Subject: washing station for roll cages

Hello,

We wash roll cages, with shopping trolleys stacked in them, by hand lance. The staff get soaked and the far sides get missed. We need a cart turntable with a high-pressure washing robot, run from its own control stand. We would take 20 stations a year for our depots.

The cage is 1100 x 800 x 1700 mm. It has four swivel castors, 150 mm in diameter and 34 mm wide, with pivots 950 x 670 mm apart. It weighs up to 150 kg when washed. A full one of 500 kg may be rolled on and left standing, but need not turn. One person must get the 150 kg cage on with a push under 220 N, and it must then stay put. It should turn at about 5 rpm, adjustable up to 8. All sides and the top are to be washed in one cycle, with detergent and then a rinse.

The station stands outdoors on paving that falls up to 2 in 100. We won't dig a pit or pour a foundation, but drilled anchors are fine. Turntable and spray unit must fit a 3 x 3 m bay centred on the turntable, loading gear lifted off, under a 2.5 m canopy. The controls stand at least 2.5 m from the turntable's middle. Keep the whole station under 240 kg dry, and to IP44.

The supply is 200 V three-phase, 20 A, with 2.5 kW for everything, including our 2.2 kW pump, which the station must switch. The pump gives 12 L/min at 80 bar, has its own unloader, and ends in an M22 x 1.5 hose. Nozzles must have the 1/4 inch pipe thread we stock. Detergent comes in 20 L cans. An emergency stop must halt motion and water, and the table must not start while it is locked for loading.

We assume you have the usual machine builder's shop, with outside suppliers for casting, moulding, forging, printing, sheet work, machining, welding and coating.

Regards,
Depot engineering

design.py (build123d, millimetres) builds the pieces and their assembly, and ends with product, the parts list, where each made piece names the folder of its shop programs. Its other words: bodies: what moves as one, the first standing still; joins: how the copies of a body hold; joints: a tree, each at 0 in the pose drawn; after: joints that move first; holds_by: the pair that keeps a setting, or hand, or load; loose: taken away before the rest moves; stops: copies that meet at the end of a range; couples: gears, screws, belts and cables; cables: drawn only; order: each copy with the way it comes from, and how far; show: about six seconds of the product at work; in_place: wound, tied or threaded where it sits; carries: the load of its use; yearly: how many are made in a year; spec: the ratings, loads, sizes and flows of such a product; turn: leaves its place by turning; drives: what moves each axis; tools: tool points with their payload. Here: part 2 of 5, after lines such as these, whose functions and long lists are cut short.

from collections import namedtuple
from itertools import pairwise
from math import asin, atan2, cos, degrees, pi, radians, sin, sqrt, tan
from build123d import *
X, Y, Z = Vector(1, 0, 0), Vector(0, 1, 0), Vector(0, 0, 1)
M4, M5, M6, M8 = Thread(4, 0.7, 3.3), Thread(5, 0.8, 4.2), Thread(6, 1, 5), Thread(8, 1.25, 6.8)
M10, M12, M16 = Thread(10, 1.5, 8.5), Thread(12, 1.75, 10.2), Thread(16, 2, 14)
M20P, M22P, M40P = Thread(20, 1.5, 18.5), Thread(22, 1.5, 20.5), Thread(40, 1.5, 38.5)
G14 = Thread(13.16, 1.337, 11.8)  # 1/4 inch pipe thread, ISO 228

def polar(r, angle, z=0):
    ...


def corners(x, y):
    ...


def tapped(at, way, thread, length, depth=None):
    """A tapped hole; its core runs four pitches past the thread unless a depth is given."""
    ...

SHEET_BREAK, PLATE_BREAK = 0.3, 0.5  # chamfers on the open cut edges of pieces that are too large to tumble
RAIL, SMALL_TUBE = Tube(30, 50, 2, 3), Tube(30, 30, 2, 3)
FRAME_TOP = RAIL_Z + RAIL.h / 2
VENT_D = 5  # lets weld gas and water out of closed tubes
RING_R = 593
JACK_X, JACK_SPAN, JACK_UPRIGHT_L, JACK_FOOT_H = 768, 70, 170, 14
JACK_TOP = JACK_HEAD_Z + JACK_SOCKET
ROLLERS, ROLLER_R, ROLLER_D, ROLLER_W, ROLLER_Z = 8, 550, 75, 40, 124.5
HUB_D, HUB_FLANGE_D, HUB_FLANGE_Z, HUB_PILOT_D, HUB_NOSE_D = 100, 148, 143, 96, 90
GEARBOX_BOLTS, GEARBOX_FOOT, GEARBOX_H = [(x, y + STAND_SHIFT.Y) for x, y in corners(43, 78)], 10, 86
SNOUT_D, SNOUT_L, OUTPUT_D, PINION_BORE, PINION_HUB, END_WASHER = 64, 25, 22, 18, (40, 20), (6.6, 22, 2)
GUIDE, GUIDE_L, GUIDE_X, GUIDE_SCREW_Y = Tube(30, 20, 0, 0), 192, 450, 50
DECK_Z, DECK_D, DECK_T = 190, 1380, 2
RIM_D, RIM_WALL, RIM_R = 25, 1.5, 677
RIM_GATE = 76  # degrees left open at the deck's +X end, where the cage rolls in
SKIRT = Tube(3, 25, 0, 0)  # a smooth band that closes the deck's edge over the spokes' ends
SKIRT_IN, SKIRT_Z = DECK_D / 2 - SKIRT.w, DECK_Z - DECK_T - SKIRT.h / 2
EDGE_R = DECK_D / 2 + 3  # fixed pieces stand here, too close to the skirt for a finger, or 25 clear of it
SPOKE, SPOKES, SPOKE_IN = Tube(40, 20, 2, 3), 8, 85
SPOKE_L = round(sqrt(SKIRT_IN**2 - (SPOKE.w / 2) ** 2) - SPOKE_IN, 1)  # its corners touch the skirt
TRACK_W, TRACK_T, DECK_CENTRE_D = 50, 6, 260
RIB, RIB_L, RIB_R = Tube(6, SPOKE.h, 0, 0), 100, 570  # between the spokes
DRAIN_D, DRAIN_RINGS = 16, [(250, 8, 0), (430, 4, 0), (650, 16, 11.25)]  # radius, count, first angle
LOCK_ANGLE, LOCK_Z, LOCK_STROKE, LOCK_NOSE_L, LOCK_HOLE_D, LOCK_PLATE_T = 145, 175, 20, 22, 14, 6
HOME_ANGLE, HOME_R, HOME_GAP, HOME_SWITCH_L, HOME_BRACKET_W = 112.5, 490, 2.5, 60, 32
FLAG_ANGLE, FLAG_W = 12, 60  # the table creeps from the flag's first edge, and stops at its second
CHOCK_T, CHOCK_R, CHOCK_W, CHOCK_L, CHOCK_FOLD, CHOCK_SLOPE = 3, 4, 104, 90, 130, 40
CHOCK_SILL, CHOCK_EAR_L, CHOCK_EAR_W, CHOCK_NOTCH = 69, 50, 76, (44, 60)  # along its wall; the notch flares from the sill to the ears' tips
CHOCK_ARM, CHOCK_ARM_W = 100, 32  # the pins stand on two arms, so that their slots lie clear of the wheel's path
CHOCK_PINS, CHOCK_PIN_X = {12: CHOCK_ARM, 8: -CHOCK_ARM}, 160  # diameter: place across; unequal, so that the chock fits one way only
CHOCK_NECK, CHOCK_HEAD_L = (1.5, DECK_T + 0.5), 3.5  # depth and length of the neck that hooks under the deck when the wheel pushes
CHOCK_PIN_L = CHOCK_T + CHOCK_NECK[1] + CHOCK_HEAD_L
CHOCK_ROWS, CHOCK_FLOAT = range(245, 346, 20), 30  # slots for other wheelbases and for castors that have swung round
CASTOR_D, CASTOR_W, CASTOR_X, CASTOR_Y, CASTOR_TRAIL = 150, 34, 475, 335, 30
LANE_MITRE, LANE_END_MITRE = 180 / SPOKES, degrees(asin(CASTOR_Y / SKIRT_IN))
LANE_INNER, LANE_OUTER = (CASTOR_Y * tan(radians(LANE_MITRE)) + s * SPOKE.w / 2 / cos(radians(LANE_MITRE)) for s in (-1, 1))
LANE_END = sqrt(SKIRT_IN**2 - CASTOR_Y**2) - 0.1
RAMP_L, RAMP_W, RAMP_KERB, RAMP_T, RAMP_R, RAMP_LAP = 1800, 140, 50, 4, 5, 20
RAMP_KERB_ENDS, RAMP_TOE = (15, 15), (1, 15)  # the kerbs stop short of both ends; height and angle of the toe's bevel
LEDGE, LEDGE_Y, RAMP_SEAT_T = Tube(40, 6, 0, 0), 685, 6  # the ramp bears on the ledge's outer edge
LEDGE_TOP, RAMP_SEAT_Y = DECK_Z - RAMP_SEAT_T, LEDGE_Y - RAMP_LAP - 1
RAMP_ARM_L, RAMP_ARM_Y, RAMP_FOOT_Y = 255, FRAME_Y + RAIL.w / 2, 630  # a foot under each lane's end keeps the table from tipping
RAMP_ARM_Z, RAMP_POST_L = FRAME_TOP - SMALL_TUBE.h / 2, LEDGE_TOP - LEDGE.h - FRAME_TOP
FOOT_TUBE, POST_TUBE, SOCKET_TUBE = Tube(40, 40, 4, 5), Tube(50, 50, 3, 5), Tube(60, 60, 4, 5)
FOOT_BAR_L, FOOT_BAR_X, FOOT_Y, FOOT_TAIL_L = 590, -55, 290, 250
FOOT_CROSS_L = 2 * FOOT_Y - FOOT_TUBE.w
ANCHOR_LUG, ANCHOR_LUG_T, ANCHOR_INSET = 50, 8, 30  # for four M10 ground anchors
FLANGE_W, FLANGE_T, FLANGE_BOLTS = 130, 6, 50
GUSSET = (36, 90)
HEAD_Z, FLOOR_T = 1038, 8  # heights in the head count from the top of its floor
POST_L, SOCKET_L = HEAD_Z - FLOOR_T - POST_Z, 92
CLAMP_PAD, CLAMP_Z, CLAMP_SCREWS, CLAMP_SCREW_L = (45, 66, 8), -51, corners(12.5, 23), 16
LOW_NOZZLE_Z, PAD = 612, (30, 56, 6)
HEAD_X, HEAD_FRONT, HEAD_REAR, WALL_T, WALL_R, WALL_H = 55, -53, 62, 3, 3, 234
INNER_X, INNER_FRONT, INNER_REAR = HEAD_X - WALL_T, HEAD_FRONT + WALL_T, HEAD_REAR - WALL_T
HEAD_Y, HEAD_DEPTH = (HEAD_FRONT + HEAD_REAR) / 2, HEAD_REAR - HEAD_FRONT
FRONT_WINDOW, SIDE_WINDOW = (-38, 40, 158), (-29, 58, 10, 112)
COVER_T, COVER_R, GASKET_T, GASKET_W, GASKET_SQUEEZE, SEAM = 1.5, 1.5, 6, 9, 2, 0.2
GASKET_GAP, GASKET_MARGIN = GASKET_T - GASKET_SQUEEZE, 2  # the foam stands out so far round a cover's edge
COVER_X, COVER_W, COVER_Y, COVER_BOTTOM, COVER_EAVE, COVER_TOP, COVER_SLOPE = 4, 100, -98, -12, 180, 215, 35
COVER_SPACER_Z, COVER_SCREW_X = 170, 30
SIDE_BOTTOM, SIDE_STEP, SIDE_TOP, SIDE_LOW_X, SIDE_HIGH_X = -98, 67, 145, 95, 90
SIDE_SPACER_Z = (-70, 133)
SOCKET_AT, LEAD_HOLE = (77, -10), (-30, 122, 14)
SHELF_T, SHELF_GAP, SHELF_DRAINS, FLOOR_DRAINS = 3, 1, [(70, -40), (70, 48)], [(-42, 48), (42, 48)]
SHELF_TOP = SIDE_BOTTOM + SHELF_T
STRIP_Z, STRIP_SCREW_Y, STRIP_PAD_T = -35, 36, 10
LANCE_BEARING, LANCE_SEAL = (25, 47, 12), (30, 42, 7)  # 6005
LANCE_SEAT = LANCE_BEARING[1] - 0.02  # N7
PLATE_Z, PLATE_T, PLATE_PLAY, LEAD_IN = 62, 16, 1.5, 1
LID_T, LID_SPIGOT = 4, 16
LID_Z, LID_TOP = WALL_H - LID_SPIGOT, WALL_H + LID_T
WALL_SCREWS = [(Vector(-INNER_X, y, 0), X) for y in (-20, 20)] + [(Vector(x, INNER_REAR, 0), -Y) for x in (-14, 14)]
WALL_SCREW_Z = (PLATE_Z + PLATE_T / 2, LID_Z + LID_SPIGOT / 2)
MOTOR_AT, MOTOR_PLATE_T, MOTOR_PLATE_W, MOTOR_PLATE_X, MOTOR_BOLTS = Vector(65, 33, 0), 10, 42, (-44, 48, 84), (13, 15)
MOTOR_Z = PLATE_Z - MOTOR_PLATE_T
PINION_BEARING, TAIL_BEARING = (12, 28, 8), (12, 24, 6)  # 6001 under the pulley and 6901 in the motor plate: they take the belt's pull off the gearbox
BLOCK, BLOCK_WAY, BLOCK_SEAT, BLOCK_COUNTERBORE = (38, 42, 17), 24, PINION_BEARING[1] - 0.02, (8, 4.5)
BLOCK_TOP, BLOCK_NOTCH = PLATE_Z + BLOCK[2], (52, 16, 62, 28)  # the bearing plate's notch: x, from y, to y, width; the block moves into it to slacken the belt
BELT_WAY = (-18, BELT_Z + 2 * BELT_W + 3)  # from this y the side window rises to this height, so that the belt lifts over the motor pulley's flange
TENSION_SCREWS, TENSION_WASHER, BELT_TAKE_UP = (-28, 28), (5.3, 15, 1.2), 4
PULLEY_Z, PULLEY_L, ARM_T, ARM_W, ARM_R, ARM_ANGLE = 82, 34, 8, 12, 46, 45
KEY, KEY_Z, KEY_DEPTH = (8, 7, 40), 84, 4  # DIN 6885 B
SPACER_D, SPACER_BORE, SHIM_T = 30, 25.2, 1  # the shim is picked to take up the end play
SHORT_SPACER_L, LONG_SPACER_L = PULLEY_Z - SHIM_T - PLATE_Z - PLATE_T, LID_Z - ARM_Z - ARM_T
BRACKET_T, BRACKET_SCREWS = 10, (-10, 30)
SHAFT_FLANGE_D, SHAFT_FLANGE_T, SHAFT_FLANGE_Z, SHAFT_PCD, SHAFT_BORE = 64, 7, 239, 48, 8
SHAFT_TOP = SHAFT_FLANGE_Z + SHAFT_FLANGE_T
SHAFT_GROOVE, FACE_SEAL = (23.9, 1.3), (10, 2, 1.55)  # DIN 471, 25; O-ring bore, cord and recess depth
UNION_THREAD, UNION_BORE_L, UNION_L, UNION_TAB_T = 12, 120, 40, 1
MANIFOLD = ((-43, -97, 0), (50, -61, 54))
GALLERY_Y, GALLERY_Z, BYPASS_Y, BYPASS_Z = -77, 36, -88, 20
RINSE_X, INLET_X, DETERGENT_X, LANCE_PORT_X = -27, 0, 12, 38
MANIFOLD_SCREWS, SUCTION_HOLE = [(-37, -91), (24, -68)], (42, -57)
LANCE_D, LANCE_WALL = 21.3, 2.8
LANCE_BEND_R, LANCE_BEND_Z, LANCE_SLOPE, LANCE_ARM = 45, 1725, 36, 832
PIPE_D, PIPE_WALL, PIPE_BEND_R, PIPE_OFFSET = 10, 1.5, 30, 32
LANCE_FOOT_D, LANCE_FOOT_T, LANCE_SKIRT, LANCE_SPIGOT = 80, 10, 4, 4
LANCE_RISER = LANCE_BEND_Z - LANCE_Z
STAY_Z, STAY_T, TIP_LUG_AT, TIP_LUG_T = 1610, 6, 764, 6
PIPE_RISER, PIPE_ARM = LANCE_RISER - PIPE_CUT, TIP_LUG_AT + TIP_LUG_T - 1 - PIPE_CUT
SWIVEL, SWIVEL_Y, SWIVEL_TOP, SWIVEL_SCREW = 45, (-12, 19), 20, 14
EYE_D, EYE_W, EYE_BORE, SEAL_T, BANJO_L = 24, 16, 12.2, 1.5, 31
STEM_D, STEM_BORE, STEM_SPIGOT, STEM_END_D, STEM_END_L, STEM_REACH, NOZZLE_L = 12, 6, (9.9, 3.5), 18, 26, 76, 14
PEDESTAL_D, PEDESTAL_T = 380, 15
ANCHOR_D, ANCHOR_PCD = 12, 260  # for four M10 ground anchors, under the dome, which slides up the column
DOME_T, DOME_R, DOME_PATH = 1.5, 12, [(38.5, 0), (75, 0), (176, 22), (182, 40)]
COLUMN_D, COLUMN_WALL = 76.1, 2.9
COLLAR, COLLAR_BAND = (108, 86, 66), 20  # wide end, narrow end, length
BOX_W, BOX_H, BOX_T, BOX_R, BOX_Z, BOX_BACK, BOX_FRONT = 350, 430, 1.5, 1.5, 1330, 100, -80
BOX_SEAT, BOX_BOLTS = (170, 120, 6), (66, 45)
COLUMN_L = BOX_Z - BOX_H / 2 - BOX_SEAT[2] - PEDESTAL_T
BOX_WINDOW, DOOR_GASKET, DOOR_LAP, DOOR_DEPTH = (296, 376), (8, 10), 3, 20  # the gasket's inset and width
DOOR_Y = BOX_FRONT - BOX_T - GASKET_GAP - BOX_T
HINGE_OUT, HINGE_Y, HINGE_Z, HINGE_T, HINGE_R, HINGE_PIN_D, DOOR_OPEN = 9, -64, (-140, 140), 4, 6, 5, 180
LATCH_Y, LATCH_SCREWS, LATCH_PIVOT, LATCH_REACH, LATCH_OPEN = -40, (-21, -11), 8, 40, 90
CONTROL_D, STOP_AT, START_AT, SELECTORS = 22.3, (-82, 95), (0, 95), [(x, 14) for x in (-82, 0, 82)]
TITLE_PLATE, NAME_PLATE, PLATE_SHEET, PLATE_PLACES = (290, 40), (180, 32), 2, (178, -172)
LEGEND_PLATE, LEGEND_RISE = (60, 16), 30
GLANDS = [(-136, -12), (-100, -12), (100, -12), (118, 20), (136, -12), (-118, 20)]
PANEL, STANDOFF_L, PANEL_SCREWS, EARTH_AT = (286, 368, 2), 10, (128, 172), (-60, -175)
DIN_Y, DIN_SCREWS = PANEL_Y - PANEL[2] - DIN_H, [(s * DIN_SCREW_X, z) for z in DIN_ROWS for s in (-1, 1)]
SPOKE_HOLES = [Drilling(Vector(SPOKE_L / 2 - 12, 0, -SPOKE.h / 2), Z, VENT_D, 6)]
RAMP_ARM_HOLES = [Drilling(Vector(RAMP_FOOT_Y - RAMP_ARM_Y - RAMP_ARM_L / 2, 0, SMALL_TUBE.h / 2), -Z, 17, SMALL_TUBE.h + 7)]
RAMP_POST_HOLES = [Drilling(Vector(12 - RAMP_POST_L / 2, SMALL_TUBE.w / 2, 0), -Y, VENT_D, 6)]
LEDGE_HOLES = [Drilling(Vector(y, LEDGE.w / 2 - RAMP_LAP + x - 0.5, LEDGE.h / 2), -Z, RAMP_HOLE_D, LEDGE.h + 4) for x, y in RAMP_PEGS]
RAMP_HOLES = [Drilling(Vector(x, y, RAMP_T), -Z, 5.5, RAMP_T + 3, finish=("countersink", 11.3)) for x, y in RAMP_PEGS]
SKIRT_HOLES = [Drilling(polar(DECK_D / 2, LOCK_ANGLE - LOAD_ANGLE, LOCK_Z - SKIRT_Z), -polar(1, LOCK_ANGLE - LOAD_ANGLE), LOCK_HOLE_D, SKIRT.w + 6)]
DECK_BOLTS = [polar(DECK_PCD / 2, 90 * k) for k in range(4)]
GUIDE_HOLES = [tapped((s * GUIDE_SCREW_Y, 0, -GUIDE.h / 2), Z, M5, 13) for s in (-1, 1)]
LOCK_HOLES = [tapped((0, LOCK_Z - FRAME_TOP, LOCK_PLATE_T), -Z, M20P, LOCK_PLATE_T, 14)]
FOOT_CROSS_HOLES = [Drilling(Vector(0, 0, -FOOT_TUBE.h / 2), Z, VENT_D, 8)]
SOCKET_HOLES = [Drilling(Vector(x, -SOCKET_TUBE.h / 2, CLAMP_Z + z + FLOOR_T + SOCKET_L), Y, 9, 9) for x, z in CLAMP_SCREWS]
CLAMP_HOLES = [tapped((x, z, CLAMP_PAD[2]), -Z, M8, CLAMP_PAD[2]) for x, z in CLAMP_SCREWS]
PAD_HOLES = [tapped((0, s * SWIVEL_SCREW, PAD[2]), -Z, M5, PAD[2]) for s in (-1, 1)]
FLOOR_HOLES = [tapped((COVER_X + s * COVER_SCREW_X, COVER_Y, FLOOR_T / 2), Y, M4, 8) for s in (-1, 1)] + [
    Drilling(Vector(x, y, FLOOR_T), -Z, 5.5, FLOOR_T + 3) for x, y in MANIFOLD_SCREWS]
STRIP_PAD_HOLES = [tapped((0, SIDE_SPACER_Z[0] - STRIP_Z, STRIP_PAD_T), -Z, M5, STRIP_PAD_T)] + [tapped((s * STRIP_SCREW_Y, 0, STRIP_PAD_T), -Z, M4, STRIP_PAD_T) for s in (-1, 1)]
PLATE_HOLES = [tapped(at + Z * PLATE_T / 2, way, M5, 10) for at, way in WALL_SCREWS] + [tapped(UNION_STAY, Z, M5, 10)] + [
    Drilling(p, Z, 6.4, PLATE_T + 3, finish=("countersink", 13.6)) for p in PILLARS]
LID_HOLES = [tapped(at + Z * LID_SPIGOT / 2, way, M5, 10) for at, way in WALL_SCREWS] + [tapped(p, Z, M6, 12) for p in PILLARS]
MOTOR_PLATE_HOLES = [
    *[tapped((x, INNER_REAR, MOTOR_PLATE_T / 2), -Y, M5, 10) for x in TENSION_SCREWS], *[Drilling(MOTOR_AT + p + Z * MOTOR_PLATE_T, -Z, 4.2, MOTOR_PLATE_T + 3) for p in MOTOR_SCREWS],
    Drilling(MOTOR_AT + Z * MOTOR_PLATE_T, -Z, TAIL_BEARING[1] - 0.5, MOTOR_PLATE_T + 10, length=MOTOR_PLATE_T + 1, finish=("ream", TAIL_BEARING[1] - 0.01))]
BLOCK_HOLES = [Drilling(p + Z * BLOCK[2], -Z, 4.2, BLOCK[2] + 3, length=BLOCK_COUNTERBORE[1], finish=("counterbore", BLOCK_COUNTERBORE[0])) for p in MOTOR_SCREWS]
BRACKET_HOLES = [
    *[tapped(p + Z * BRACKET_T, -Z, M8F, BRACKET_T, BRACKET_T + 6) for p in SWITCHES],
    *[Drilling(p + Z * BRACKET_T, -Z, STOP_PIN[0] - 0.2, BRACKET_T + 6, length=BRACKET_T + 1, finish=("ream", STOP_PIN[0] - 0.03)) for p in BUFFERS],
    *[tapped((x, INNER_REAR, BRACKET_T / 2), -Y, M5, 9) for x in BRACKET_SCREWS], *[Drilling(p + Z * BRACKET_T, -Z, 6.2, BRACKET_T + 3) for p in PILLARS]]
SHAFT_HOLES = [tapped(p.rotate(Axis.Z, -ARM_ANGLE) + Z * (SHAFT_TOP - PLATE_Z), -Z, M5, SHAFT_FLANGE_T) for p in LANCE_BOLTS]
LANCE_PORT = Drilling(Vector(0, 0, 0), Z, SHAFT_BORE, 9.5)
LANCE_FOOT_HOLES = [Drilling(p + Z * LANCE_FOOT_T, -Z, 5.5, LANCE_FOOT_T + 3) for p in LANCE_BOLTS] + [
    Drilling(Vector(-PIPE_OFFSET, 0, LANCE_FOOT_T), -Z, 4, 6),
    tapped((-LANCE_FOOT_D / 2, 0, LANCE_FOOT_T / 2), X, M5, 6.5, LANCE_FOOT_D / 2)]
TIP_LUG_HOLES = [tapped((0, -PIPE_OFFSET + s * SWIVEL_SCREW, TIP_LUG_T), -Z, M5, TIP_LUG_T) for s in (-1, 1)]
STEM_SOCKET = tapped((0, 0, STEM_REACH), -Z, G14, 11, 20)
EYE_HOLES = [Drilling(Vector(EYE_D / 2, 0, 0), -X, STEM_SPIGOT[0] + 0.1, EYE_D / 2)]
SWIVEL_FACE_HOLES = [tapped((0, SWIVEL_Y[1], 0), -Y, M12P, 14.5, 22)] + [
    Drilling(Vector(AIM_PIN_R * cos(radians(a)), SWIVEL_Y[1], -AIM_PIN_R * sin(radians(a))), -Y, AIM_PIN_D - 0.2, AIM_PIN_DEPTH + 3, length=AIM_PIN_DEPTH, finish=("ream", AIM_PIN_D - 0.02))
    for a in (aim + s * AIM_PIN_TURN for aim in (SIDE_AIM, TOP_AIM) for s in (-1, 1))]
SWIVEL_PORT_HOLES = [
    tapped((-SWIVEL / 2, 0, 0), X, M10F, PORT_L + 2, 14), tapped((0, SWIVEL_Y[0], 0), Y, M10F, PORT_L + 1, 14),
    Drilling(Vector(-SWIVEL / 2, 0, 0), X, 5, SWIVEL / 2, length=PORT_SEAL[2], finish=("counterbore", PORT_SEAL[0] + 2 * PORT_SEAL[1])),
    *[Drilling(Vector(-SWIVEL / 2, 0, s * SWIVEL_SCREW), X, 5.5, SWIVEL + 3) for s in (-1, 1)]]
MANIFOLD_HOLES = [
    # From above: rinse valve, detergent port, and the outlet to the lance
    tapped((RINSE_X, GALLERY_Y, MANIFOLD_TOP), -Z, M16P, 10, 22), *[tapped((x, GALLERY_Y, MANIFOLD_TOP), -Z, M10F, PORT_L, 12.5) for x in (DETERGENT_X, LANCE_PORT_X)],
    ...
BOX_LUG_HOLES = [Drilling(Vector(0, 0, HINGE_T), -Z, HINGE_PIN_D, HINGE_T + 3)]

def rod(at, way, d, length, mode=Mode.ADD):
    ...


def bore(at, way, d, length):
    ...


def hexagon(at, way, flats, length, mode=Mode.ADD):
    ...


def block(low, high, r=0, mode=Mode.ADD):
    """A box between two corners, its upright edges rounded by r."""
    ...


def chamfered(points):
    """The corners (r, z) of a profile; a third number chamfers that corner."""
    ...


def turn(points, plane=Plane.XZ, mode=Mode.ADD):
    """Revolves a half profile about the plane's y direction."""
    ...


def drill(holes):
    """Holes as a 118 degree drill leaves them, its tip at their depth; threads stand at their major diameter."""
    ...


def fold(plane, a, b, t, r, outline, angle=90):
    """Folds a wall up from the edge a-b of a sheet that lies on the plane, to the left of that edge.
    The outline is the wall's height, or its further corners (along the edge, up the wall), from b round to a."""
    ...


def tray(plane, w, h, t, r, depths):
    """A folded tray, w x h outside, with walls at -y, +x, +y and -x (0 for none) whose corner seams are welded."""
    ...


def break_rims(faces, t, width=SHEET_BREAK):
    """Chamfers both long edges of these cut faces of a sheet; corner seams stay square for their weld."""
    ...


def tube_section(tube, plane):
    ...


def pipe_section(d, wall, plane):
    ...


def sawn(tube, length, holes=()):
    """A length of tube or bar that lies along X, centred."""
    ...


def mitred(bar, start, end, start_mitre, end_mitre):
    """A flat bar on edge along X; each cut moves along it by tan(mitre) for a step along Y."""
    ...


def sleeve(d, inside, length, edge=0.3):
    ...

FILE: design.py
def make_chain_guide():
    """Bears both runs of the chain when they sag."""
    return sawn(GUIDE, GUIDE_L, GUIDE_HOLES)


def make_lock_bracket():
    """Stands close to the skirt, and ends level with the deck."""
    with BuildPart() as part:
        with BuildSketch() as plate:
            Polygon((-38, 0), (38, 0), (20, DECK_Z - FRAME_TOP), (-20, DECK_Z - FRAME_TOP), align=None)
            fillet(plate.vertices().group_by(Axis.Y)[-1], 8)
        extrude(amount=LOCK_PLATE_T)
        drill(LOCK_HOLES)
    return part.part


def make_home_bracket():
    """Lies on the roller ring, and holds the switch under the flag's path; its origin is the switch's axis."""
    with BuildPart() as part:
        with BuildSketch():
            Circle(HOME_BRACKET_W / 2)
            Rectangle(RING_R + 10 - HOME_R, HOME_BRACKET_W, align=(Align.MIN, Align.CENTER))
            Circle(6.25, mode=Mode.SUBTRACT)
        extrude(amount=LOCK_PLATE_T)
    return part.part


# ================================================================ made pieces: ramps
def make_ramp_arm():
    return sawn(SMALL_TUBE, RAMP_ARM_L, RAMP_ARM_HOLES)


def make_ramp_post():
    return sawn(SMALL_TUBE, RAMP_POST_L, RAMP_POST_HOLES)


def make_ramp_ledge():
    return sawn(LEDGE, RAMP_W, LEDGE_HOLES)


def make_ramp_seat():
    """Bridges from the ramp's end to the deck's round edge; its origin is the middle of its straight edge."""
    with BuildPart() as part:
        with BuildSketch():
            Rectangle(RAMP_W, RAMP_W, align=(Align.CENTER, Align.MAX))
            with Locations((-CASTOR_Y, -RAMP_SEAT_Y)):
                Circle(EDGE_R, mode=Mode.SUBTRACT)
        extrude(amount=RAMP_SEAT_T)
    return part.part


def ramp_grips(ramp):
    """The cut faces by which a ramp is carried: its upper end, and the tops of its kerbs."""
    return [ramp.faces().sort_by(Axis.X)[0], *[face for face in ramp.faces() if face.center().Z > RAMP_KERB / 2 and face.normal_at().Z > 0.5]]


def make_ramp(bevelled=True):
    """A channel whose kerbs guide the wheel; it runs from its upper end along X."""
    bend, (land, bevel) = RAMP_T + RAMP_R, RAMP_TOE
    half, high, start, end = RAMP_W / 2 - bend, RAMP_KERB - bend, RAMP_KERB_ENDS[0], RAMP_L - RAMP_KERB_ENDS[1]
    kerb = [(end - start, 20), (end - start - 60, high), (60, high), (0, 20)]
    with BuildPart() as part:
        with BuildSketch():
            Rectangle(RAMP_L, 2 * half, align=(Align.MIN, Align.CENTER))
        extrude(amount=RAMP_T)
        fold(Plane.XY, (start, -half), (end, -half), RAMP_T, RAMP_R, kerb)
        fold(Plane.XY, (end, half), (start, half), RAMP_T, RAMP_R, kerb)
        drill(RAMP_HOLES)
        if bevelled:
            with BuildSketch(Plane.XZ):
                Polygon((RAMP_L, land), (RAMP_L, RAMP_T), (RAMP_L - (RAMP_T - land) / tan(radians(bevel)), RAMP_T), align=None)
            extrude(amount=half, both=True, mode=Mode.SUBTRACT)
            break_rims(ramp_grips(part), RAMP_T, PLATE_BREAK)
    return part.part


# ================================================================ made pieces: deck
def make_deck_sheet(bevelled=True):
    with BuildPart() as part:
        with BuildSketch():
            Circle(DECK_D / 2)
            with Locations(*DECK_BOLTS):
                Circle(13, mode=Mode.SUBTRACT)  # screw and washer pass through
            for r, count, first in DRAIN_RINGS:
                with PolarLocations(r, count, first):
                    Circle(DRAIN_D / 2, mode=Mode.SUBTRACT)
            for d, across in CHOCK_PINS.items():
                with Locations(*[(s * x, y - s * across) for s, y in corners(1, CASTOR_Y) for x in CHOCK_ROWS]):
                    SlotCenterToCenter(CHOCK_FLOAT, d + 1, rotation=90, mode=Mode.SUBTRACT)
        extrude(amount=DECK_T)
        if bevelled:
            under, top = part.faces().filter_by(Axis.Z).sort_by(Axis.Z)
            chamfer([edge for wire in [*top.wires(), *under.inner_wires()] for edge in wire.edges()], SHEET_BREAK)  # the lower outer edge is welded to the skirt
    return part.part


def make_spoke():
    return sawn(SPOKE, SPOKE_L, SPOKE_HOLES)


def make_deck_rib():
    return sawn(RIB, RIB_L)


def make_lane_rib():
    return mitred(RIB, LANE_OUTER, LANE_END, LANE_MITRE, -LANE_END_MITRE)


def make_middle_rib():
    return mitred(RIB, -LANE_INNER, LANE_INNER, -LANE_MITRE, LANE_MITRE)


def make_deck_skirt():
    """Its one hole takes the lock pin."""
    with BuildPart() as part:
        revolve(tube_section(SKIRT, Plane((SKIRT_IN + SKIRT.w / 2, 0, 0), X, -Y)), Axis.Z)
        drill(SKIRT_HOLES)
    return part.part


def make_deck_centre():
    with BuildPart() as part:
        with BuildSketch():
            Circle(DECK_CENTRE_D / 2)
            Circle(HUB_PILOT_D / 2 + 0.15, mode=Mode.SUBTRACT)
            with Locations(*DECK_BOLTS):
                Circle(6.5, mode=Mode.SUBTRACT)
        extrude(amount=TRACK_T)
    return part.part


def make_track():
    with BuildPart() as part:
        with BuildSketch():
            Circle(ROLLER_R + TRACK_W / 2)
            Circle(ROLLER_R - TRACK_W / 2, mode=Mode.SUBTRACT)
        extrude(amount=TRACK_T)
    return part.part


def make_rim():
    with BuildPart() as part:
        revolve(pipe_section(RIM_D, RIM_WALL, Plane((RIM_R, 0, 0), X, -Y)), Axis.Z, 360 - RIM_GATE)
    return part.part


def make_home_flag():
    """Lies inside the track, and flush with it."""
    outer = ROLLER_R - TRACK_W / 2
    with BuildPart() as part:
        with BuildSketch():
            Polygon((0, 0), polar(2 * outer, 0), polar(2 * outer, FLAG_ANGLE), align=None)
            Circle(outer, mode=Mode.INTERSECT)
            Circle(outer - FLAG_W, mode=Mode.SUBTRACT)
        extrude(amount=TRACK_T)
    return part.part


def make_chock():
    """Its wall props the wheel along a radius, and its ears reach on toward the axle, so that the castor cannot swivel out."""
    tip, middle, (narrow, wide) = CHOCK_SILL + CHOCK_EAR_L, CHOCK_W / 2, CHOCK_NOTCH
    side = [(CHOCK_EAR_W / 2, CHOCK_SILL), (CHOCK_EAR_W / 2, tip), (wide / 2, tip), (narrow / 2, tip - CHOCK_EAR_L / 2), (narrow / 2, CHOCK_SILL)]
    with BuildPart() as part:
        with BuildSketch() as foot:
            with Locations((CHOCK_FOLD, 0)):
                Rectangle(CHOCK_L, CHOCK_W, align=(Align.MIN, Align.CENTER))
            fillet(foot.vertices().group_by(Axis.X)[-1], 8)
            with Locations((CHOCK_PIN_X, 0)):
                SlotCenterToCenter(2 * CHOCK_ARM, CHOCK_ARM_W, rotation=90)
            for d, across in CHOCK_PINS.items():
                with Locations((CHOCK_PIN_X, across)):
                    Circle(d / 2 + 0.1, mode=Mode.SUBTRACT)
        extrude(amount=CHOCK_T)
        fold(Plane.XY, (CHOCK_FOLD, middle), (CHOCK_FOLD, -middle), CHOCK_T, CHOCK_R, [(middle + u, v) for u, v in side] + [(middle - u, v) for u, v in side[::-1]], CHOCK_SLOPE)
    return part.part


def necked_pin(d):
    r, neck, head = d / 2, d / 2 - CHOCK_NECK[0], CHOCK_T + CHOCK_NECK[1]
    with BuildPart() as part:
        turn([(0, 0), (r, 0), (r, CHOCK_T), (neck, CHOCK_T), (neck, head), (r, head), (r, CHOCK_PIN_L, 1.5), (0, CHOCK_PIN_L)])
    return part.part


def make_chock_pin():
    return necked_pin(max(CHOCK_PINS))


def make_small_chock_pin():
    return necked_pin(min(CHOCK_PINS))


# ================================================================ made pieces: foot and post
def make_foot_bar():
    return sawn(FOOT_TUBE, FOOT_BAR_L)


def make_foot_cross():
    return sawn(FOOT_TUBE, FOOT_CROSS_L, FOOT_CROSS_HOLES)


def make_foot_tail():
    return sawn(FOOT_TUBE, FOOT_TAIL_L)


def make_anchor_lug():
    """Lies on the paving beside the foot's bar."""
    with BuildPart() as part:
        with BuildSketch() as plate:
            Rectangle(ANCHOR_LUG, ANCHOR_LUG)
            fillet(plate.vertices().group_by(Axis.Y)[-1], 8)
            Circle(ANCHOR_D / 2, mode=Mode.SUBTRACT)
        extrude(amount=ANCHOR_LUG_T)
    return part.part


def make_post_flange():
    """Its hole is the post's whole bore, and drains past both sides of the foot's tube."""
    with BuildPart() as part:
        with BuildSketch():
            RectangleRounded(FLANGE_W, FLANGE_W, 12)
            RectangleRounded(POST_TUBE.w - 2 * POST_TUBE.wall, POST_TUBE.h - 2 * POST_TUBE.wall, POST_TUBE.r - POST_TUBE.wall, mode=Mode.SUBTRACT)
            with Locations(*corners(FLANGE_BOLTS, FLANGE_BOLTS)):
                Circle(5.5, mode=Mode.SUBTRACT)
        extrude(amount=FLANGE_T)
    return part.part


def make_gusset():
    with BuildPart() as part:
        with BuildSketch():
            Polygon(*chamfered([(0, 0, 6), (GUSSET[0], 0), (GUSSET[0], 8), (8, GUSSET[1]), (0, GUSSET[1])]), align=None)
        extrude(amount=FLANGE_T)
    return part.part


def make_post():
    with BuildPart() as part:
        extrude(tube_section(POST_TUBE, Plane.XY), POST_L)
    return part.part


def make_nozzle_pad():
    with BuildPart() as part:
        with BuildSketch():
            RectangleRounded(PAD[0], PAD[1], 5)
        extrude(amount=PAD[2])
        drill(PAD_HOLES)
    return part.part


# ================================================================ made pieces: head
def make_head_socket():
    with BuildPart() as part:
        extrude(tube_section(SOCKET_TUBE, Plane.XY), SOCKET_L)
        drill(SOCKET_HOLES)
    return part.part


def make_clamp_pad():
    with BuildPart() as part:
        with BuildSketch():
            RectangleRounded(*CLAMP_PAD[:2], 5)
        extrude(amount=CLAMP_PAD[2])
        drill(CLAMP_HOLES)
    return part.part


def make_head_floor():
    """Closes the housing and caps the post, and runs on under the front cover to carry the valves."""
    left = COVER_X - COVER_W / 2 + COVER_T + 0.5
    with BuildPart() as part:
        with BuildSketch():
            Polygon(*chamfered([(left, COVER_Y, 2), (INNER_X, COVER_Y, 2), (INNER_X, HEAD_REAR), (-HEAD_X, HEAD_REAR, 3), (-HEAD_X, HEAD_FRONT, 3), (left, HEAD_FRONT)]), align=None)
            for x, d in ((INLET_X, 21), (RINSE_X, 16)):
                with Locations((x, GALLERY_Y)):
                    Circle(d / 2, mode=Mode.SUBTRACT)
            with Locations(SUCTION_HOLE, *FLOOR_DRAINS):
                Circle(4, mode=Mode.SUBTRACT)
        extrude(amount=FLOOR_T)
        drill(FLOOR_HOLES)
    return part.part


def make_head_housing():
    with BuildPart() as part:
        tray(Plane((-HEAD_X, HEAD_Y, WALL_H / 2), Y, X), HEAD_DEPTH, WALL_H, WALL_T, WALL_R, (0, HEAD_X + INNER_X, 0, HEAD_X + INNER_X))
        block((FRONT_WINDOW[0], HEAD_FRONT, 0), (FRONT_WINDOW[1], INNER_FRONT, FRONT_WINDOW[2]), mode=Mode.SUBTRACT)
        for at, way in WALL_SCREWS:
            for z in WALL_SCREW_Z:
                bore(at + Z * z, -way, 5.5, WALL_T)
        for x in BRACKET_SCREWS:
            bore((x, INNER_REAR, SIDE_SPACER_Z[1]), Y, 5.5, WALL_T)
        with BuildSketch(Plane((0, INNER_REAR, MOTOR_Z + MOTOR_PLATE_T / 2), X, Y)):
            with Locations(*[(x, 0) for x in TENSION_SCREWS]):
                SlotCenterToCenter(BELT_TAKE_UP, 5.5)
        extrude(amount=WALL_T, mode=Mode.SUBTRACT)
    return part.part


def make_side_plate(bevelled=True):
    (y0, y1, z0, z1), (step, top) = SIDE_WINDOW, BELT_WAY
    with BuildSketch() as window:
        Polygon((y0, z0), (y1, z0), (y1, top), (step, top), (step, z1), (y0, z1), align=None)
        fillet(window.vertices(), 4)
    with BuildPart() as part:
        with BuildSketch() as plate:
            with Locations((HEAD_Y, SIDE_BOTTOM - GASKET_MARGIN)):
                Rectangle(HEAD_DEPTH, WALL_H - SIDE_BOTTOM + GASKET_MARGIN, align=(Align.CENTER, Align.MIN))
            fillet(plate.vertices().group_by(Axis.Y)[0], 2)
            add(window.sketch, mode=Mode.SUBTRACT)
            with Locations(LEAD_HOLE[:2]):
                Circle(LEAD_HOLE[2] / 2, mode=Mode.SUBTRACT)
        extrude(amount=WALL_T)
        if bevelled:
            chamfer([edge for face in part.faces().filter_by(Axis.Z) for edge in face.outer_wire().edges()], SHEET_BREAK)
    return part.part


def make_terminal_pad():
    """Takes the screws of strip and cover, so that none pierces the side plate where its back is wet."""
    half, low = STRIP_SCREW_Y + 6, SIDE_SPACER_Z[0] - STRIP_Z - 9
    with BuildPart() as part:
        with BuildSketch() as plate:
            Polygon((-half, 8), (-half, -8), (-9, low), (9, low), (half, -8), (half, 8), align=None)
            fillet(plate.vertices(), 3)
        extrude(amount=STRIP_PAD_T)
        drill(STRIP_PAD_HOLES)
    return part.part


def make_connector_shelf():
    """Welded to the side plate, so that the socket stays wired when the cover comes off; its holes and the gap round it drain the cover."""
    width = HEAD_DEPTH - 2 * (GASKET_MARGIN + COVER_T + SHELF_GAP)
    with BuildPart() as part:
        with BuildSketch() as plate:
            with Locations((HEAD_X, HEAD_Y)):
                Rectangle(SIDE_LOW_X - SHELF_GAP - HEAD_X, width, align=(Align.MIN, Align.CENTER))
            fillet(plate.vertices().group_by(Axis.X)[-1], 2)
            with Locations(SOCKET_AT):
                Circle(M20P.d / 2 + 0.25, mode=Mode.SUBTRACT)
            with Locations(*SHELF_DRAINS):
                Circle(VENT_D / 2, mode=Mode.SUBTRACT)
        extrude(amount=SHELF_T)
    return part.part


def cover_rims(cover):
    """The front cover's lower rim, and the rims of its sides, which bear on the gasket."""
    return [cover.faces().sort_by(Axis.Z)[0], *cover.faces().group_by(Axis.Y)[-1]]


def make_front_cover(bevelled=True):
    """Open below and behind; its roof slopes to shed water."""
    bend, turn_in = COVER_T + COVER_R, radians(90 - COVER_SLOPE)
    depth = HEAD_FRONT - GASKET_GAP - COVER_Y + COVER_T
    half, high, rise = COVER_W / 2 - bend, COVER_EAVE - COVER_BOTTOM, depth - bend
    roof = (depth - bend * (1 - cos(turn_in)) - COVER_T * cos(turn_in)) / sin(turn_in)
    eave = COVER_R / sin(turn_in) - 2 * SEAM
    side = [(high + eave, 0), (high + eave + rise / tan(turn_in), rise), (0, rise)]
    face = Plane((COVER_X, COVER_Y - COVER_T, 0), -X, Y)
    with BuildPart() as part:
        with BuildSketch(face):
            with Locations((0, COVER_BOTTOM)):
                Rectangle(2 * half, high, align=(Align.CENTER, Align.MIN))
            with Locations(*[(s * COVER_SCREW_X, -FLOOR_T / 2) for s in (-1, 1)]):
                Circle(2.25, mode=Mode.SUBTRACT)
            with Locations((0, COVER_SPACER_Z)):
                Circle(2.75, mode=Mode.SUBTRACT)
        extrude(amount=COVER_T)
        fold(face, (half, COVER_BOTTOM), (half, COVER_EAVE), COVER_T, COVER_R, side)
        fold(face, (-half, COVER_EAVE), (-half, COVER_BOTTOM), COVER_T, COVER_R, [(high - s, h) for s, h in side[::-1]])
        lap = COVER_R - SEAM
        fold(face, (half, COVER_EAVE), (-half, COVER_EAVE), COVER_T, COVER_R, [(2 * half + lap, 0), (2 * half + lap, roof), (-lap, roof), (-lap, 0)], 90 - COVER_SLOPE)
        if bevelled:
            break_rims(cover_rims(part), COVER_T)
    return part.part


def make_front_gasket():
    left, right = (COVER_X + s * (COVER_W / 2 + GASKET_MARGIN) for s in (-1, 1))
    with BuildPart() as part:
        with BuildSketch():
            Polygon((left, 0), (left + GASKET_W, 0), (left + GASKET_W, COVER_TOP - GASKET_W), (right - GASKET_W, COVER_TOP - GASKET_W), (right - GASKET_W, 0),
                    (right, 0), (right, COVER_TOP), (left, COVER_TOP), align=None)
        extrude(amount=GASKET_T)
    return part.part


def side_cover(x, z0, z1, top):
    """One step of the side cover, open below, with its face at x."""
    depth = x + COVER_T - HEAD_X - GASKET_GAP
    tray(Plane((x + COVER_T, HEAD_Y, (z0 + z1) / 2), -Y, -X), HEAD_DEPTH - 2 * GASKET_MARGIN, z1 - z0, COVER_T, COVER_R, (0, depth, top or depth, depth))


def make_terminal_cover():
    with BuildPart() as part:
        side_cover(SIDE_LOW_X, SIDE_BOTTOM, SIDE_STEP, 10)
        bore((SIDE_LOW_X, HEAD_Y, SIDE_SPACER_Z[0]), X, 5.5, COVER_T)
    return part.part


def make_pulley_cover():
    with BuildPart() as part:
        side_cover(SIDE_HIGH_X, SIDE_STEP, SIDE_TOP, None)
        bore((SIDE_HIGH_X, HEAD_Y, SIDE_SPACER_Z[1]), X, 5.5, COVER_T)
    return part.part


def make_side_gasket():
    """Open below, where it stands on the connector's shelf."""
    high = SIDE_TOP + GASKET_MARGIN - SHELF_TOP
    with BuildPart() as part:
        with BuildSketch():
            Rectangle(HEAD_DEPTH, high, align=(Align.CENTER, Align.MIN))
            Rectangle(HEAD_DEPTH - 14, high - 7, align=(Align.CENTER, Align.MIN), mode=Mode.SUBTRACT)
        extrude(amount=GASKET_T)
    return part.part


def housing_plug(height):
    """Drops into the welded housing with play, and is drawn into its left rear corner by the screws."""
    with BuildPart() as plug:
        block((-INNER_X, INNER_FRONT + PLATE_PLAY, 0), (INNER_X - PLATE_PLAY, INNER_REAR, height), 5)
        chamfer(plug.edges().group_by(Axis.Z)[0], LEAD_IN)
    return plug.part


def make_bearing_plate():
    seat, way, (x, y0, y1, width) = LANCE_SEAT / 2, LANCE_SEAL[1] / 2, BLOCK_NOTCH
    with BuildPart() as part:
        add(housing_plug(PLATE_T))
        turn([(0, 0), (way, 0), (way, PLATE_T - LANCE_BEARING[2]), (seat, PLATE_T - LANCE_BEARING[2]), (seat, PLATE_T - 0.5), (seat + 0.5, PLATE_T), (0, PLATE_T)], mode=Mode.SUBTRACT)
        with BuildSketch():
            SlotCenterPoint((x, (y0 + y1) / 2), (x, y1), width)
        extrude(amount=PLATE_T, mode=Mode.SUBTRACT)
        drill(PLATE_HOLES)
    return part.part


def make_head_lid():
    seat, way, top = LANCE_SEAT / 2, LANCE_SEAL[1] / 2, LID_SPIGOT + LID_T
    with BuildPart() as part:
        add(housing_plug(LID_SPIGOT))
        block((-HEAD_X, HEAD_FRONT, LID_SPIGOT), (HEAD_X, HEAD_REAR, top), 2)
        chamfer(part.edges().group_by(Axis.Z)[-1], 1)
        turn([(0, 0), (seat + 0.5, 0), (seat, 0.5), (seat, LANCE_BEARING[2]), (way, LANCE_BEARING[2]), (way, top - 0.5), (way + 0.5, top), (0, top)], mode=Mode.SUBTRACT)
        drill(LID_HOLES)
    return part.part


def make_motor_plate():
    """Slides along the rear wall to tighten the belt, and is clamped from outside."""
    (left, step, right), front, back = MOTOR_PLATE_X, MOTOR_AT.Y - MOTOR_PLATE_W / 2, MOTOR_AT.Y + MOTOR_PLATE_W / 2
    with BuildPart() as part:
        with BuildSketch():
            Polygon(*chamfered([(left, front, 3), (right, front, 2), (right, back, 2), (step, back), (step, INNER_REAR, 1), (left, INNER_REAR, 1)]), align=None)
        extrude(amount=MOTOR_PLATE_T)
        drill(MOTOR_PLATE_HOLES)
    return part.part


def make_bearing_block():
    """Stands on the motor plate, and holds a bearing right under the motor's pulley."""
    seat, way, high = BLOCK_SEAT / 2, BLOCK_WAY / 2, BLOCK[2]
    with BuildPart() as part:
        block((-BLOCK[0] / 2, -BLOCK[1] / 2, 0), (BLOCK[0] / 2, BLOCK[1] / 2, high), 3)
        turn([(0, 0), (way, 0), (way, high - PINION_BEARING[2]), (seat, high - PINION_BEARING[2]), (seat, high - 0.5), (seat + 0.5, high), (0, high)], mode=Mode.SUBTRACT)
        drill(BLOCK_HOLES)
    return part.part


def make_stop_arm():
    """Flag for both limit switches; it meets the buffers if they fail."""
    with BuildPart() as part:
        with BuildSketch():
            Circle(22)
            with Locations((ARM_R / 2, 0)):
                RectangleRounded(ARM_R, ARM_W, 2)
            Circle(LANCE_BEARING[0] / 2 + 0.15, mode=Mode.SUBTRACT)
            Rectangle(LANCE_BEARING[0] / 2 + 3.4, KEY[0] + 0.3, align=(Align.MIN, Align.CENTER), mode=Mode.SUBTRACT)
        extrude(amount=ARM_T)
    return part.part

def make_switch_bracket():
    """Carries both limit switches and both stop pins; the pillars clamp it, and two screws tie it to the housing's rear wall."""
    side, inside, front = INNER_X - 2.5, 34, INNER_FRONT + 2.5
    with BuildPart() as part:
        with BuildSketch():
            Polygon(*chamfered([(-side, INNER_REAR, 2), (-side, front, 2), (-inside, front, 2), (-inside, 20), (20, 20), (20, -27, 4), (inside, -27), (inside, front, 2),
                                (side, front, 2), (side, INNER_REAR, 2)]), align=None)
        extrude(amount=BRACKET_T)
        drill(BRACKET_HOLES)
    return part.part


def make_lance_shaft():
    """Hollow for the water; its flange carries the lance."""
    seat, collar, flange, groove, recess = LANCE_BEARING[0] / 2, LANCE_SEAL[0] / 2, SHAFT_FLANGE_D / 2, SHAFT_GROOVE[0] / 2, FACE_SEAL[0] / 2 + FACE_SEAL[1]
    clip, shoulder, under, top = (z - PLATE_Z for z in (PLATE_Z + PLATE_T - LANCE_BEARING[2], LID_Z + LANCE_BEARING[2], SHAFT_FLANGE_Z, SHAFT_TOP))
    with BuildPart() as part:
        turn([(SHAFT_BORE / 2, 0), (seat, 0, 0.5), (seat, clip - SHAFT_GROOVE[1]), (groove, clip - SHAFT_GROOVE[1]), (groove, clip), (seat, clip), (seat, shoulder), (collar, shoulder, 0.5),
              (collar, under), (flange, under, 0.5), (flange, top, 0.5), (recess, top), (recess, top - FACE_SEAL[2]), (SHAFT_BORE / 2, top - FACE_SEAL[2])])
        drill([tapped((0, 0, 0), Z, G14, UNION_THREAD, UNION_BORE_L), *SHAFT_HOLES])
        with BuildSketch(Plane((seat, 0, KEY_Z - PLATE_Z + KEY[2] / 2), Z, X)):
            SlotCenterToCenter(KEY[2], KEY[0])
        extrude(amount=-KEY_DEPTH, mode=Mode.SUBTRACT)
    return part.part


def make_short_spacer():
    return sleeve(SPACER_D, SPACER_BORE, SHORT_SPACER_L)


def make_long_spacer():
    return sleeve(SPACER_D, SPACER_BORE, LONG_SPACER_L)


def make_manifold():
    """The gallery holds the pump's pressure. With the rinse valve shut, water leaves only through the injector, and takes detergent to the top nozzle alone.
    With it open, water goes down to the two side nozzles, and through the bypass to the top one; the bypass's check valve keeps detergent from the side nozzles."""
    with BuildPart() as part:
        block(*MANIFOLD, 3)
        drill(MANIFOLD_HOLES)
    return part.part


# ================================================================ made pieces: lance and nozzles
def make_lance_foot():
    """Its skirt centres it on the shaft and flings water clear of the seal; a cross hole leads the water to the pipe."""
    pilot, rim, spigot = SHAFT_FLANGE_D / 2 + 0.05, LANCE_FOOT_D / 2, LANCE_D / 2 - LANCE_WALL - 0.1
    with BuildPart() as part:
        turn([(0, 0), (pilot, 0), (pilot, -LANCE_SKIRT, 0.5), (rim, -LANCE_SKIRT, 0.5), (rim, LANCE_FOOT_T, 1), (spigot, LANCE_FOOT_T),
              (spigot, LANCE_FOOT_T + LANCE_SPIGOT, 0.5), (0, LANCE_FOOT_T + LANCE_SPIGOT)])
        drill([LANCE_PORT, *LANCE_FOOT_HOLES])
    return part.part


def bent(d, wall, riser, arm, radius):
    with BuildPart() as part:
        with BuildLine(Plane.XZ) as path:
            FilletPolyline((0, 0), (0, riser), (-arm * cos(radians(LANCE_SLOPE)), riser + arm * sin(radians(LANCE_SLOPE))), radius=radius)
        sweep(pipe_section(d, wall, Plane.XY), path.line)
    return part.part


def make_lance_tube():
    return bent(LANCE_D, LANCE_WALL, LANCE_RISER, LANCE_ARM, LANCE_BEND_R)


def make_lance_pipe():
    return bent(PIPE_D, PIPE_WALL, PIPE_RISER, PIPE_ARM, PIPE_BEND_R)


def make_pipe_stay():
    with BuildPart() as part:
        with BuildSketch():
            Circle(LANCE_D / 2 + 5)
            with Locations((-PIPE_OFFSET / 2, 0)):
                SlotCenterToCenter(PIPE_OFFSET, PIPE_D + 10)
            Circle(LANCE_D / 2 + 0.15, mode=Mode.SUBTRACT)
            with Locations((-PIPE_OFFSET, 0)):
                Circle(PIPE_D / 2 + 0.15, mode=Mode.SUBTRACT)
        extrude(amount=STAY_T)
    return part.part


def make_tip_lug():
    """The pipe is welded into it; the swivel block seals on its face with an O-ring."""
    with BuildPart() as part:
        with BuildSketch():
            with Locations((0, -20)):
                SlotCenterToCenter(40, 32, rotation=90)
            Circle(LANCE_D / 2 + 0.15, mode=Mode.SUBTRACT)
            with Locations((0, -PIPE_OFFSET)):
                Circle(PIPE_D / 2 + 0.15, mode=Mode.SUBTRACT)
        extrude(amount=TIP_LUG_T)
        drill(TIP_LUG_HOLES)
    return part.part


def make_swivel_block():
    """It has two inlets, of which one is plugged: the lance's pipe feeds its back, a hose its side."""
    with BuildPart() as part:
        with BuildSketch(Plane.XZ.offset(-SWIVEL_Y[1])):
            with Locations((0, SWIVEL_TOP - SWIVEL / 2)):
                RectangleRounded(SWIVEL, SWIVEL, 2)
        extrude(amount=SWIVEL_Y[1] - SWIVEL_Y[0])
        drill(SWIVEL_FACE_HOLES + SWIVEL_PORT_HOLES)
    return part.part


def make_nozzle_eye():
    inside = EYE_BORE / 2
    with BuildPart() as part:
        turn([(inside, -EYE_W / 2), (EYE_D / 2, -EYE_W / 2, 0.5), (EYE_D / 2, EYE_W / 2, 0.5), (inside, EYE_W / 2)])
        drill(EYE_HOLES)
    return part.part


def make_nozzle_stem():
    """Its origin is the pivot; the spigot is welded into the eye."""
    spigot, start, neck = STEM_SPIGOT[0] / 2, EYE_D / 2 - STEM_SPIGOT[1], STEM_REACH - STEM_END_L
    with BuildPart() as part:
        turn([(STEM_BORE / 2, start), (spigot, start, 0.3), (spigot, EYE_D / 2), (STEM_D / 2, EYE_D / 2), (STEM_D / 2, neck - 3), (STEM_END_D / 2, neck), (STEM_END_D / 2, STEM_REACH, 0.5), (STEM_BORE / 2, STEM_REACH)])
        drill([STEM_SOCKET])
    return part.part


# ================================================================ made pieces: control pedestal
def make_pedestal_plate(bevelled=True):
    with BuildPart() as part:
        with BuildSketch():
            Circle(PEDESTAL_D / 2)
            Circle(8, mode=Mode.SUBTRACT)  # drains the column
            with PolarLocations(ANCHOR_PCD / 2, 4, 45):
                Circle(ANCHOR_D / 2, mode=Mode.SUBTRACT)
        extrude(amount=PEDESTAL_T)
        if bevelled:
            chamfer(part.edges().filter_by(GeomType.CIRCLE).group_by(SortBy.RADIUS)[-1], PLATE_BREAK)
    return part.part


def dome_line():
    with BuildLine(Plane.XZ) as line:
        FilletPolyline(*DOME_PATH, radius=DOME_R)
    return line.wire()


def make_pedestal_dome():
    """Drawn as it lies on the mandrel, open side up."""
    with BuildPart() as part:
        with BuildSketch(Plane.XZ):
            with BuildLine():
                FilletPolyline(*DOME_PATH, radius=DOME_R)
                offset(amount=DOME_T, side=Side.RIGHT)
            make_face()
        revolve(axis=Axis.Z)
    return part.part


def make_column():
    with BuildPart() as part:
        extrude(pipe_section(COLUMN_D, COLUMN_WALL, Plane.XY), COLUMN_L)
    return part.part


def make_collar():
    wide, narrow, length, inside = COLLAR[0] / 2, COLLAR[1] / 2, COLLAR[2], COLUMN_D / 2 + 0.45
    with BuildPart() as part:
        turn([(inside, 0, 0.5), (wide, 0, 0.5), (wide, COLLAR_BAND), (narrow, length - 12), (narrow, length, 1), (inside, length, 0.5)])
    return part.part


def make_box_seat():
    with BuildPart() as part:
        with BuildSketch():
            RectangleRounded(*BOX_SEAT[:2], 10)
            with Locations(*corners(*BOX_BOLTS)):
                Circle(4.5, mode=Mode.SUBTRACT)
        extrude(amount=BOX_SEAT[2])
    return part.part


def make_box_body():
    with BuildPart() as part:
        tray(Plane((0, BOX_BACK, 0), X, -Y), BOX_W, BOX_H, BOX_T, BOX_R, [BOX_BACK - BOX_FRONT] * 4)
        for places, d in ((GLANDS, M20P.d + 0.3), (corners(*BOX_BOLTS), 9)):
            for x, y in places:
                bore((x, y, -BOX_H / 2), Z, d, BOX_T)
        for along in LATCH_SCREWS:
            bore((-BOX_W / 2, LATCH_Y - along, 0), X, 5.4, BOX_T)
    return part.part


def make_box_frame():
    with BuildPart() as part:
        with BuildSketch():
            RectangleRounded(BOX_W, BOX_H, 2)
            RectangleRounded(*BOX_WINDOW, 8, mode=Mode.SUBTRACT)
        extrude(amount=BOX_T)
    return part.part


def make_door_gasket():
    with BuildPart() as part:
        with BuildSketch():
            RectangleRounded(BOX_W - 2 * DOOR_GASKET[0], BOX_H - 2 * DOOR_GASKET[0], 14)
            offset(amount=-DOOR_GASKET[1], mode=Mode.SUBTRACT)
        extrude(amount=GASKET_T)
    return part.part


def make_door(bevelled=True):
    with BuildPart() as part:
        tray(Plane((0, DOOR_Y, 0), -X, Y), BOX_W + 2 * DOOR_LAP, BOX_H + 2 * DOOR_LAP, BOX_T, BOX_R, [DOOR_DEPTH] * 4)
        for x, z in (STOP_AT, START_AT, *SELECTORS):
            bore((x, DOOR_Y, z), Y, CONTROL_D, BOX_T)
        if bevelled:
            break_rims(part.faces().group_by(Axis.Y)[-1], BOX_T)
    return part.part


def make_box_lug():
    """Half a hinge, round its pin; the open door stops on its outer edge."""
    with BuildPart() as part:
        with BuildSketch():
            Circle(HINGE_R)
            Polygon(*chamfered([(-HINGE_OUT, 0), (HINGE_R, 0), (HINGE_R, 18, 3), (-HINGE_OUT, 18)]), align=None)
        extrude(amount=HINGE_T)
        drill(BOX_LUG_HOLES)
    return part.part


def make_door_lug():
    with BuildPart() as part:
        with BuildSketch():
            Circle(HINGE_R)
            Polygon((-HINGE_R, 0), (-HINGE_R, -19), (-2, -19), (HINGE_R, 0), align=None)
            Circle(HINGE_PIN_D / 2 + 0.15, mode=Mode.SUBTRACT)
        extrude(amount=HINGE_T)
    return part.part


def blank_plate(size):
    with BuildPart() as part:
        with BuildSketch():
            RectangleRounded(*size, 3)
        extrude(amount=PLATE_SHEET)
    return part.part


def make_title_plate():
    return blank_plate(TITLE_PLATE)


def make_name_plate():
    return blank_plate(NAME_PLATE)


def make_legend_plate():
    return blank_plate(LEGEND_PLATE)


def make_mounting_panel():
    with BuildPart() as part:
        with BuildSketch():
            RectangleRounded(*PANEL[:2], 6)
            with Locations(*corners(*PANEL_SCREWS), EARTH_AT):
                Circle(2.75, mode=Mode.SUBTRACT)
            with Locations(*DIN_SCREWS):
                Circle(2.7, mode=Mode.SUBTRACT)
        extrude(amount=PANEL[2])
    return part.part


# ================================================================ bought pieces: fasteners, to their standards
CAP_HEADS = {4: (7, 3), 5: (8.5, 4), 6: (10, 5), 8: (13, 6), 10: (16, 8), 12: (18, 10)}  # ISO 4762: head, key
BUTTON_HEADS = {4: (7.6, 2.2, 2.5), 5: (9.5, 2.75, 3), 6: (10.5, 3.3, 4)}  # ISO 7380: head, height, key
HEXAGONS = {4: (7, 2.8, 3.2, 2.2), 5: (8, 3.5, 4.7, 2.7), 8: (13, 5.3, 6.8, 4), 10: (16, 6.4, 8.4, 5), 12: (18, 7.5, 10.8, 6), 16: (24, 10, 14.8, 8), 20: (30, 12.5, 18, 10)}  # flats, head, nut, thin nut
WASHERS = {5: (5.3, 10, 1), 8: (8.4, 16, 1.6), 10: (10.5, 20, 2), 12: (13, 24, 2.5)}  # ISO 7089


def shank(d, length):
    return [(0, -length), (d / 2, -length, min(0.6, 0.12 * d)), (d / 2, 0)]


def make_cap_screw(d, length):
    head, key = CAP_HEADS[d]
    with BuildPart() as part:
        turn([*shank(d, length), (head / 2, 0), (head / 2, d, 0.1 * d), (0, d)])
        hexagon((0, 0, d), -Z, key, 0.55 * d, Mode.SUBTRACT)
    return part.part


def make_button_screw(d, length):
    head, high, key = BUTTON_HEADS[d]
    with BuildPart() as part:
        with BuildSketch(Plane.XZ):
            with BuildLine():
                Polyline((0.2 * head, high), (0, high), *[p[:2] for p in shank(d, length)], (head / 2, 0), (head / 2, 0.15 * high))
                ThreePointArc((head / 2, 0.15 * high), (0.39 * head, 0.64 * high), (0.2 * head, high))
            make_face()
        revolve(axis=Axis.Z)
        hexagon((0, 0, high), -Z, key, 0.55 * high, Mode.SUBTRACT)
    return part.part


def make_countersunk_screw(d, length):
    with BuildPart() as part:
        turn([*shank(d, length)[:2], (d / 2, -0.62 * d), (1.12 * d, 0), (0, 0)])
        hexagon((0, 0, 0), -Z, 0.625 * d, 0.4 * d, Mode.SUBTRACT)
    return part.part


def make_set_screw(d, length):
    with BuildPart() as part:
        turn([*shank(d, length), (0, 0)])
        hexagon((0, 0, 0), -Z, d / 2, 0.39 * d, Mode.SUBTRACT)
    return part.part


def make_bolt(d, length):
    with BuildPart() as part:
        turn([*shank(d, length), (0, 0)])
        hexagon((0, 0, 0), Z, *HEXAGONS[d][:2])
    return part.part


def make_nut(d, thin=False, insert=0):
    flats, high = HEXAGONS[d][0], HEXAGONS[d][3 if thin else 2]
    with BuildPart() as part:
        hexagon((0, 0, 0), Z, flats, high)
        if insert:
            rod((0, 0, high), Z, 0.9 * flats, insert)
        bore((0, 0, 0), Z, d, high + insert)
    return part.part


def make_ring(inside, outside, length):
    with BuildPart() as part:
        turn([(inside / 2, 0), (outside / 2, 0), (outside / 2, length), (inside / 2, length)])
    return part.part


def make_revolved(points):
    with BuildPart() as part:
        turn(points)
    return part.part


def make_spacer_stud(length, thread=M5, stud=8):
    """A hexagon spacer; without a stud it is tapped at both ends."""
    with BuildPart() as part:
        hexagon((0, 0, 0), Z, 2 * thread.d - 2, length)
        rod((0, 0, 0), -Z, thread.d, stud) if stud else bore((0, 0, 0), Z, thread.d, 12)
        bore((0, 0, length), -Z, thread.d, 12)
    return part.part


def make_gland_nut():
    with BuildPart() as part:
        hexagon((0, 0, 0), Z, 24, 4)
        bore((0, 0, 0), Z, M20P.d, 4)
    return part.part


def make_clinch_nut(d, shank, body):
    return make_revolved([(d / 2, -0.9), (shank / 2, -0.9), (shank / 2, 0), (body / 2, 0), (body / 2, 2), (d / 2, 2)])


def make_dowel(d, length):
    return make_revolved([(0, 0), (d / 2, 0, 0.1 * d), (d / 2, length, 0.1 * d), (0, length)])


def make_grommet():
    r = LEAD_HOLE[2] / 2
    return make_revolved([(r - 2, -1.5), (r - 0.2, -1.5), (r + 0.8, -0.4), (r + 0.8, 0), (r, 0), (r, WALL_T), (r + 2, WALL_T), (r + 2, WALL_T + 1.5), (r - 2, WALL_T + 1.5)])


def make_circlip(inside, outside, thickness):
    with BuildPart() as part:
        turn([(inside / 2, 0), (outside / 2, 0), (outside / 2, thickness), (inside / 2, thickness)])
        block((0, -inside / 12, 0), (outside, inside / 12, thickness), mode=Mode.SUBTRACT)
    return part.part


def make_key(key):
    with BuildPart() as part:
        with BuildSketch(Plane((0, 0, 0), Z, X)):
            Rectangle(key[2], key[0])
        extrude(amount=key[1])
    return part.part


def make_o_ring(inside, cord):
    with BuildPart() as part:
        Torus((inside + cord) / 2, cord / 2)
    return part.part


def make_lip_seal(inside, outside, width):
    """Its lip is drawn 0.2 into the shaft."""
    return make_revolved([(inside / 2 + 1, 0), (outside / 2, 0), (outside / 2, width), (outside / 2 - 1.5, width), (outside / 2 - 1.5, 1.5), (inside / 2 + 2, 1.5),
                          (inside / 2 + 2, width - 1), (inside / 2 - 0.2, width - 1), (inside / 2 - 0.2, width - 2.5)])


def make_tube_plug(tube):
    """Its ribs are drawn 0.3 into the tube's wall."""
    x, y = tube.w / 2 - tube.wall, tube.h / 2 - tube.wall
    with BuildPart() as part:
        block((-tube.w / 2, -tube.h / 2, 0), (tube.w / 2, tube.h / 2, 3), tube.r)
        block((1 - x, 1 - y, -12), (x - 1, y - 1, 0), 1)
        for z in (-5, -8.5, -12):
            block((-x - 0.3, -y - 0.3, z), (x + 0.3, y + 0.3, z + 1.5), 2)
        block((3 - x, 3 - y, -12), (x - 3, y - 3, 0), mode=Mode.SUBTRACT)
    return part.part


def make_round_plug(d, wall):
    grip = d / 2 - wall + 0.3
    return make_revolved([(grip - 2.5, 0), (grip - 2.5, -10), (grip, -10, 1), (grip, 0), (d / 2, 0), (d / 2, 4, 1.5), (0, 4), (0, 0)])


# ================================================================ bought pieces: table
def make_levelling_foot():
    with BuildPart() as part:
        turn([(0, 0), (25, 0), (25, 7), (12, 16), (M16.d / 2, 16), (M16.d / 2, 126, 1), (0, 126)])
        hexagon((0, 0, 16), Z, 19, 10)
    return part.part


def make_jack_screw():
    return make_revolved([(0, 0), (30, 0), (30, 6), (14, JACK_FOOT_H), (M16.d / 2, JACK_FOOT_H), (M16.d / 2, JACK_TOP, 0.6), (0, JACK_TOP)])


def make_roller():
    half = ROLLER_W / 2
    return make_revolved([(9.1, -half), (16, -half), (16, 5 - half), (27, 5 - half), (27, -half), (ROLLER_D / 2, -half, 3), (ROLLER_D / 2, half, 3),
                          (27, half), (27, half - 5), (16, half - 5), (16, half), (9.1, half)])


def make_table_gearmotor():
    """Worm unit of 40 mm centres, its output down through a bearing snout; the motor lies along X."""
    axis = Vector(0, 40, 44)
    with BuildPart() as part:
        block((-52, -52, 0), (52, 78, GEARBOX_H), 10)
        rod((0, 0, 0), -Z, SNOUT_D, SNOUT_L)
        block((-54, -77, 0), (54, 101, GEARBOX_FOOT), 10)
        rod(axis, X, 70, 88)
        turn([(0, 88), (56, 88, 3), (56, 102), (53, 102), (53, 225), (56, 225), (56, 285, 12), (0, 285)], Plane(axis, -Y, Z))
        block((120, 0, 92), (200, 80, 138), 6)
        rod((200, 40, 118), X, 22, 20)
        bore((0, 0, -SNOUT_L), Z, OUTPUT_D + 0.2, SNOUT_L + GEARBOX_H)
        for x, y in GEARBOX_BOLTS:
            bore((x, y, 0), Z, 9, GEARBOX_FOOT)
    return part.part
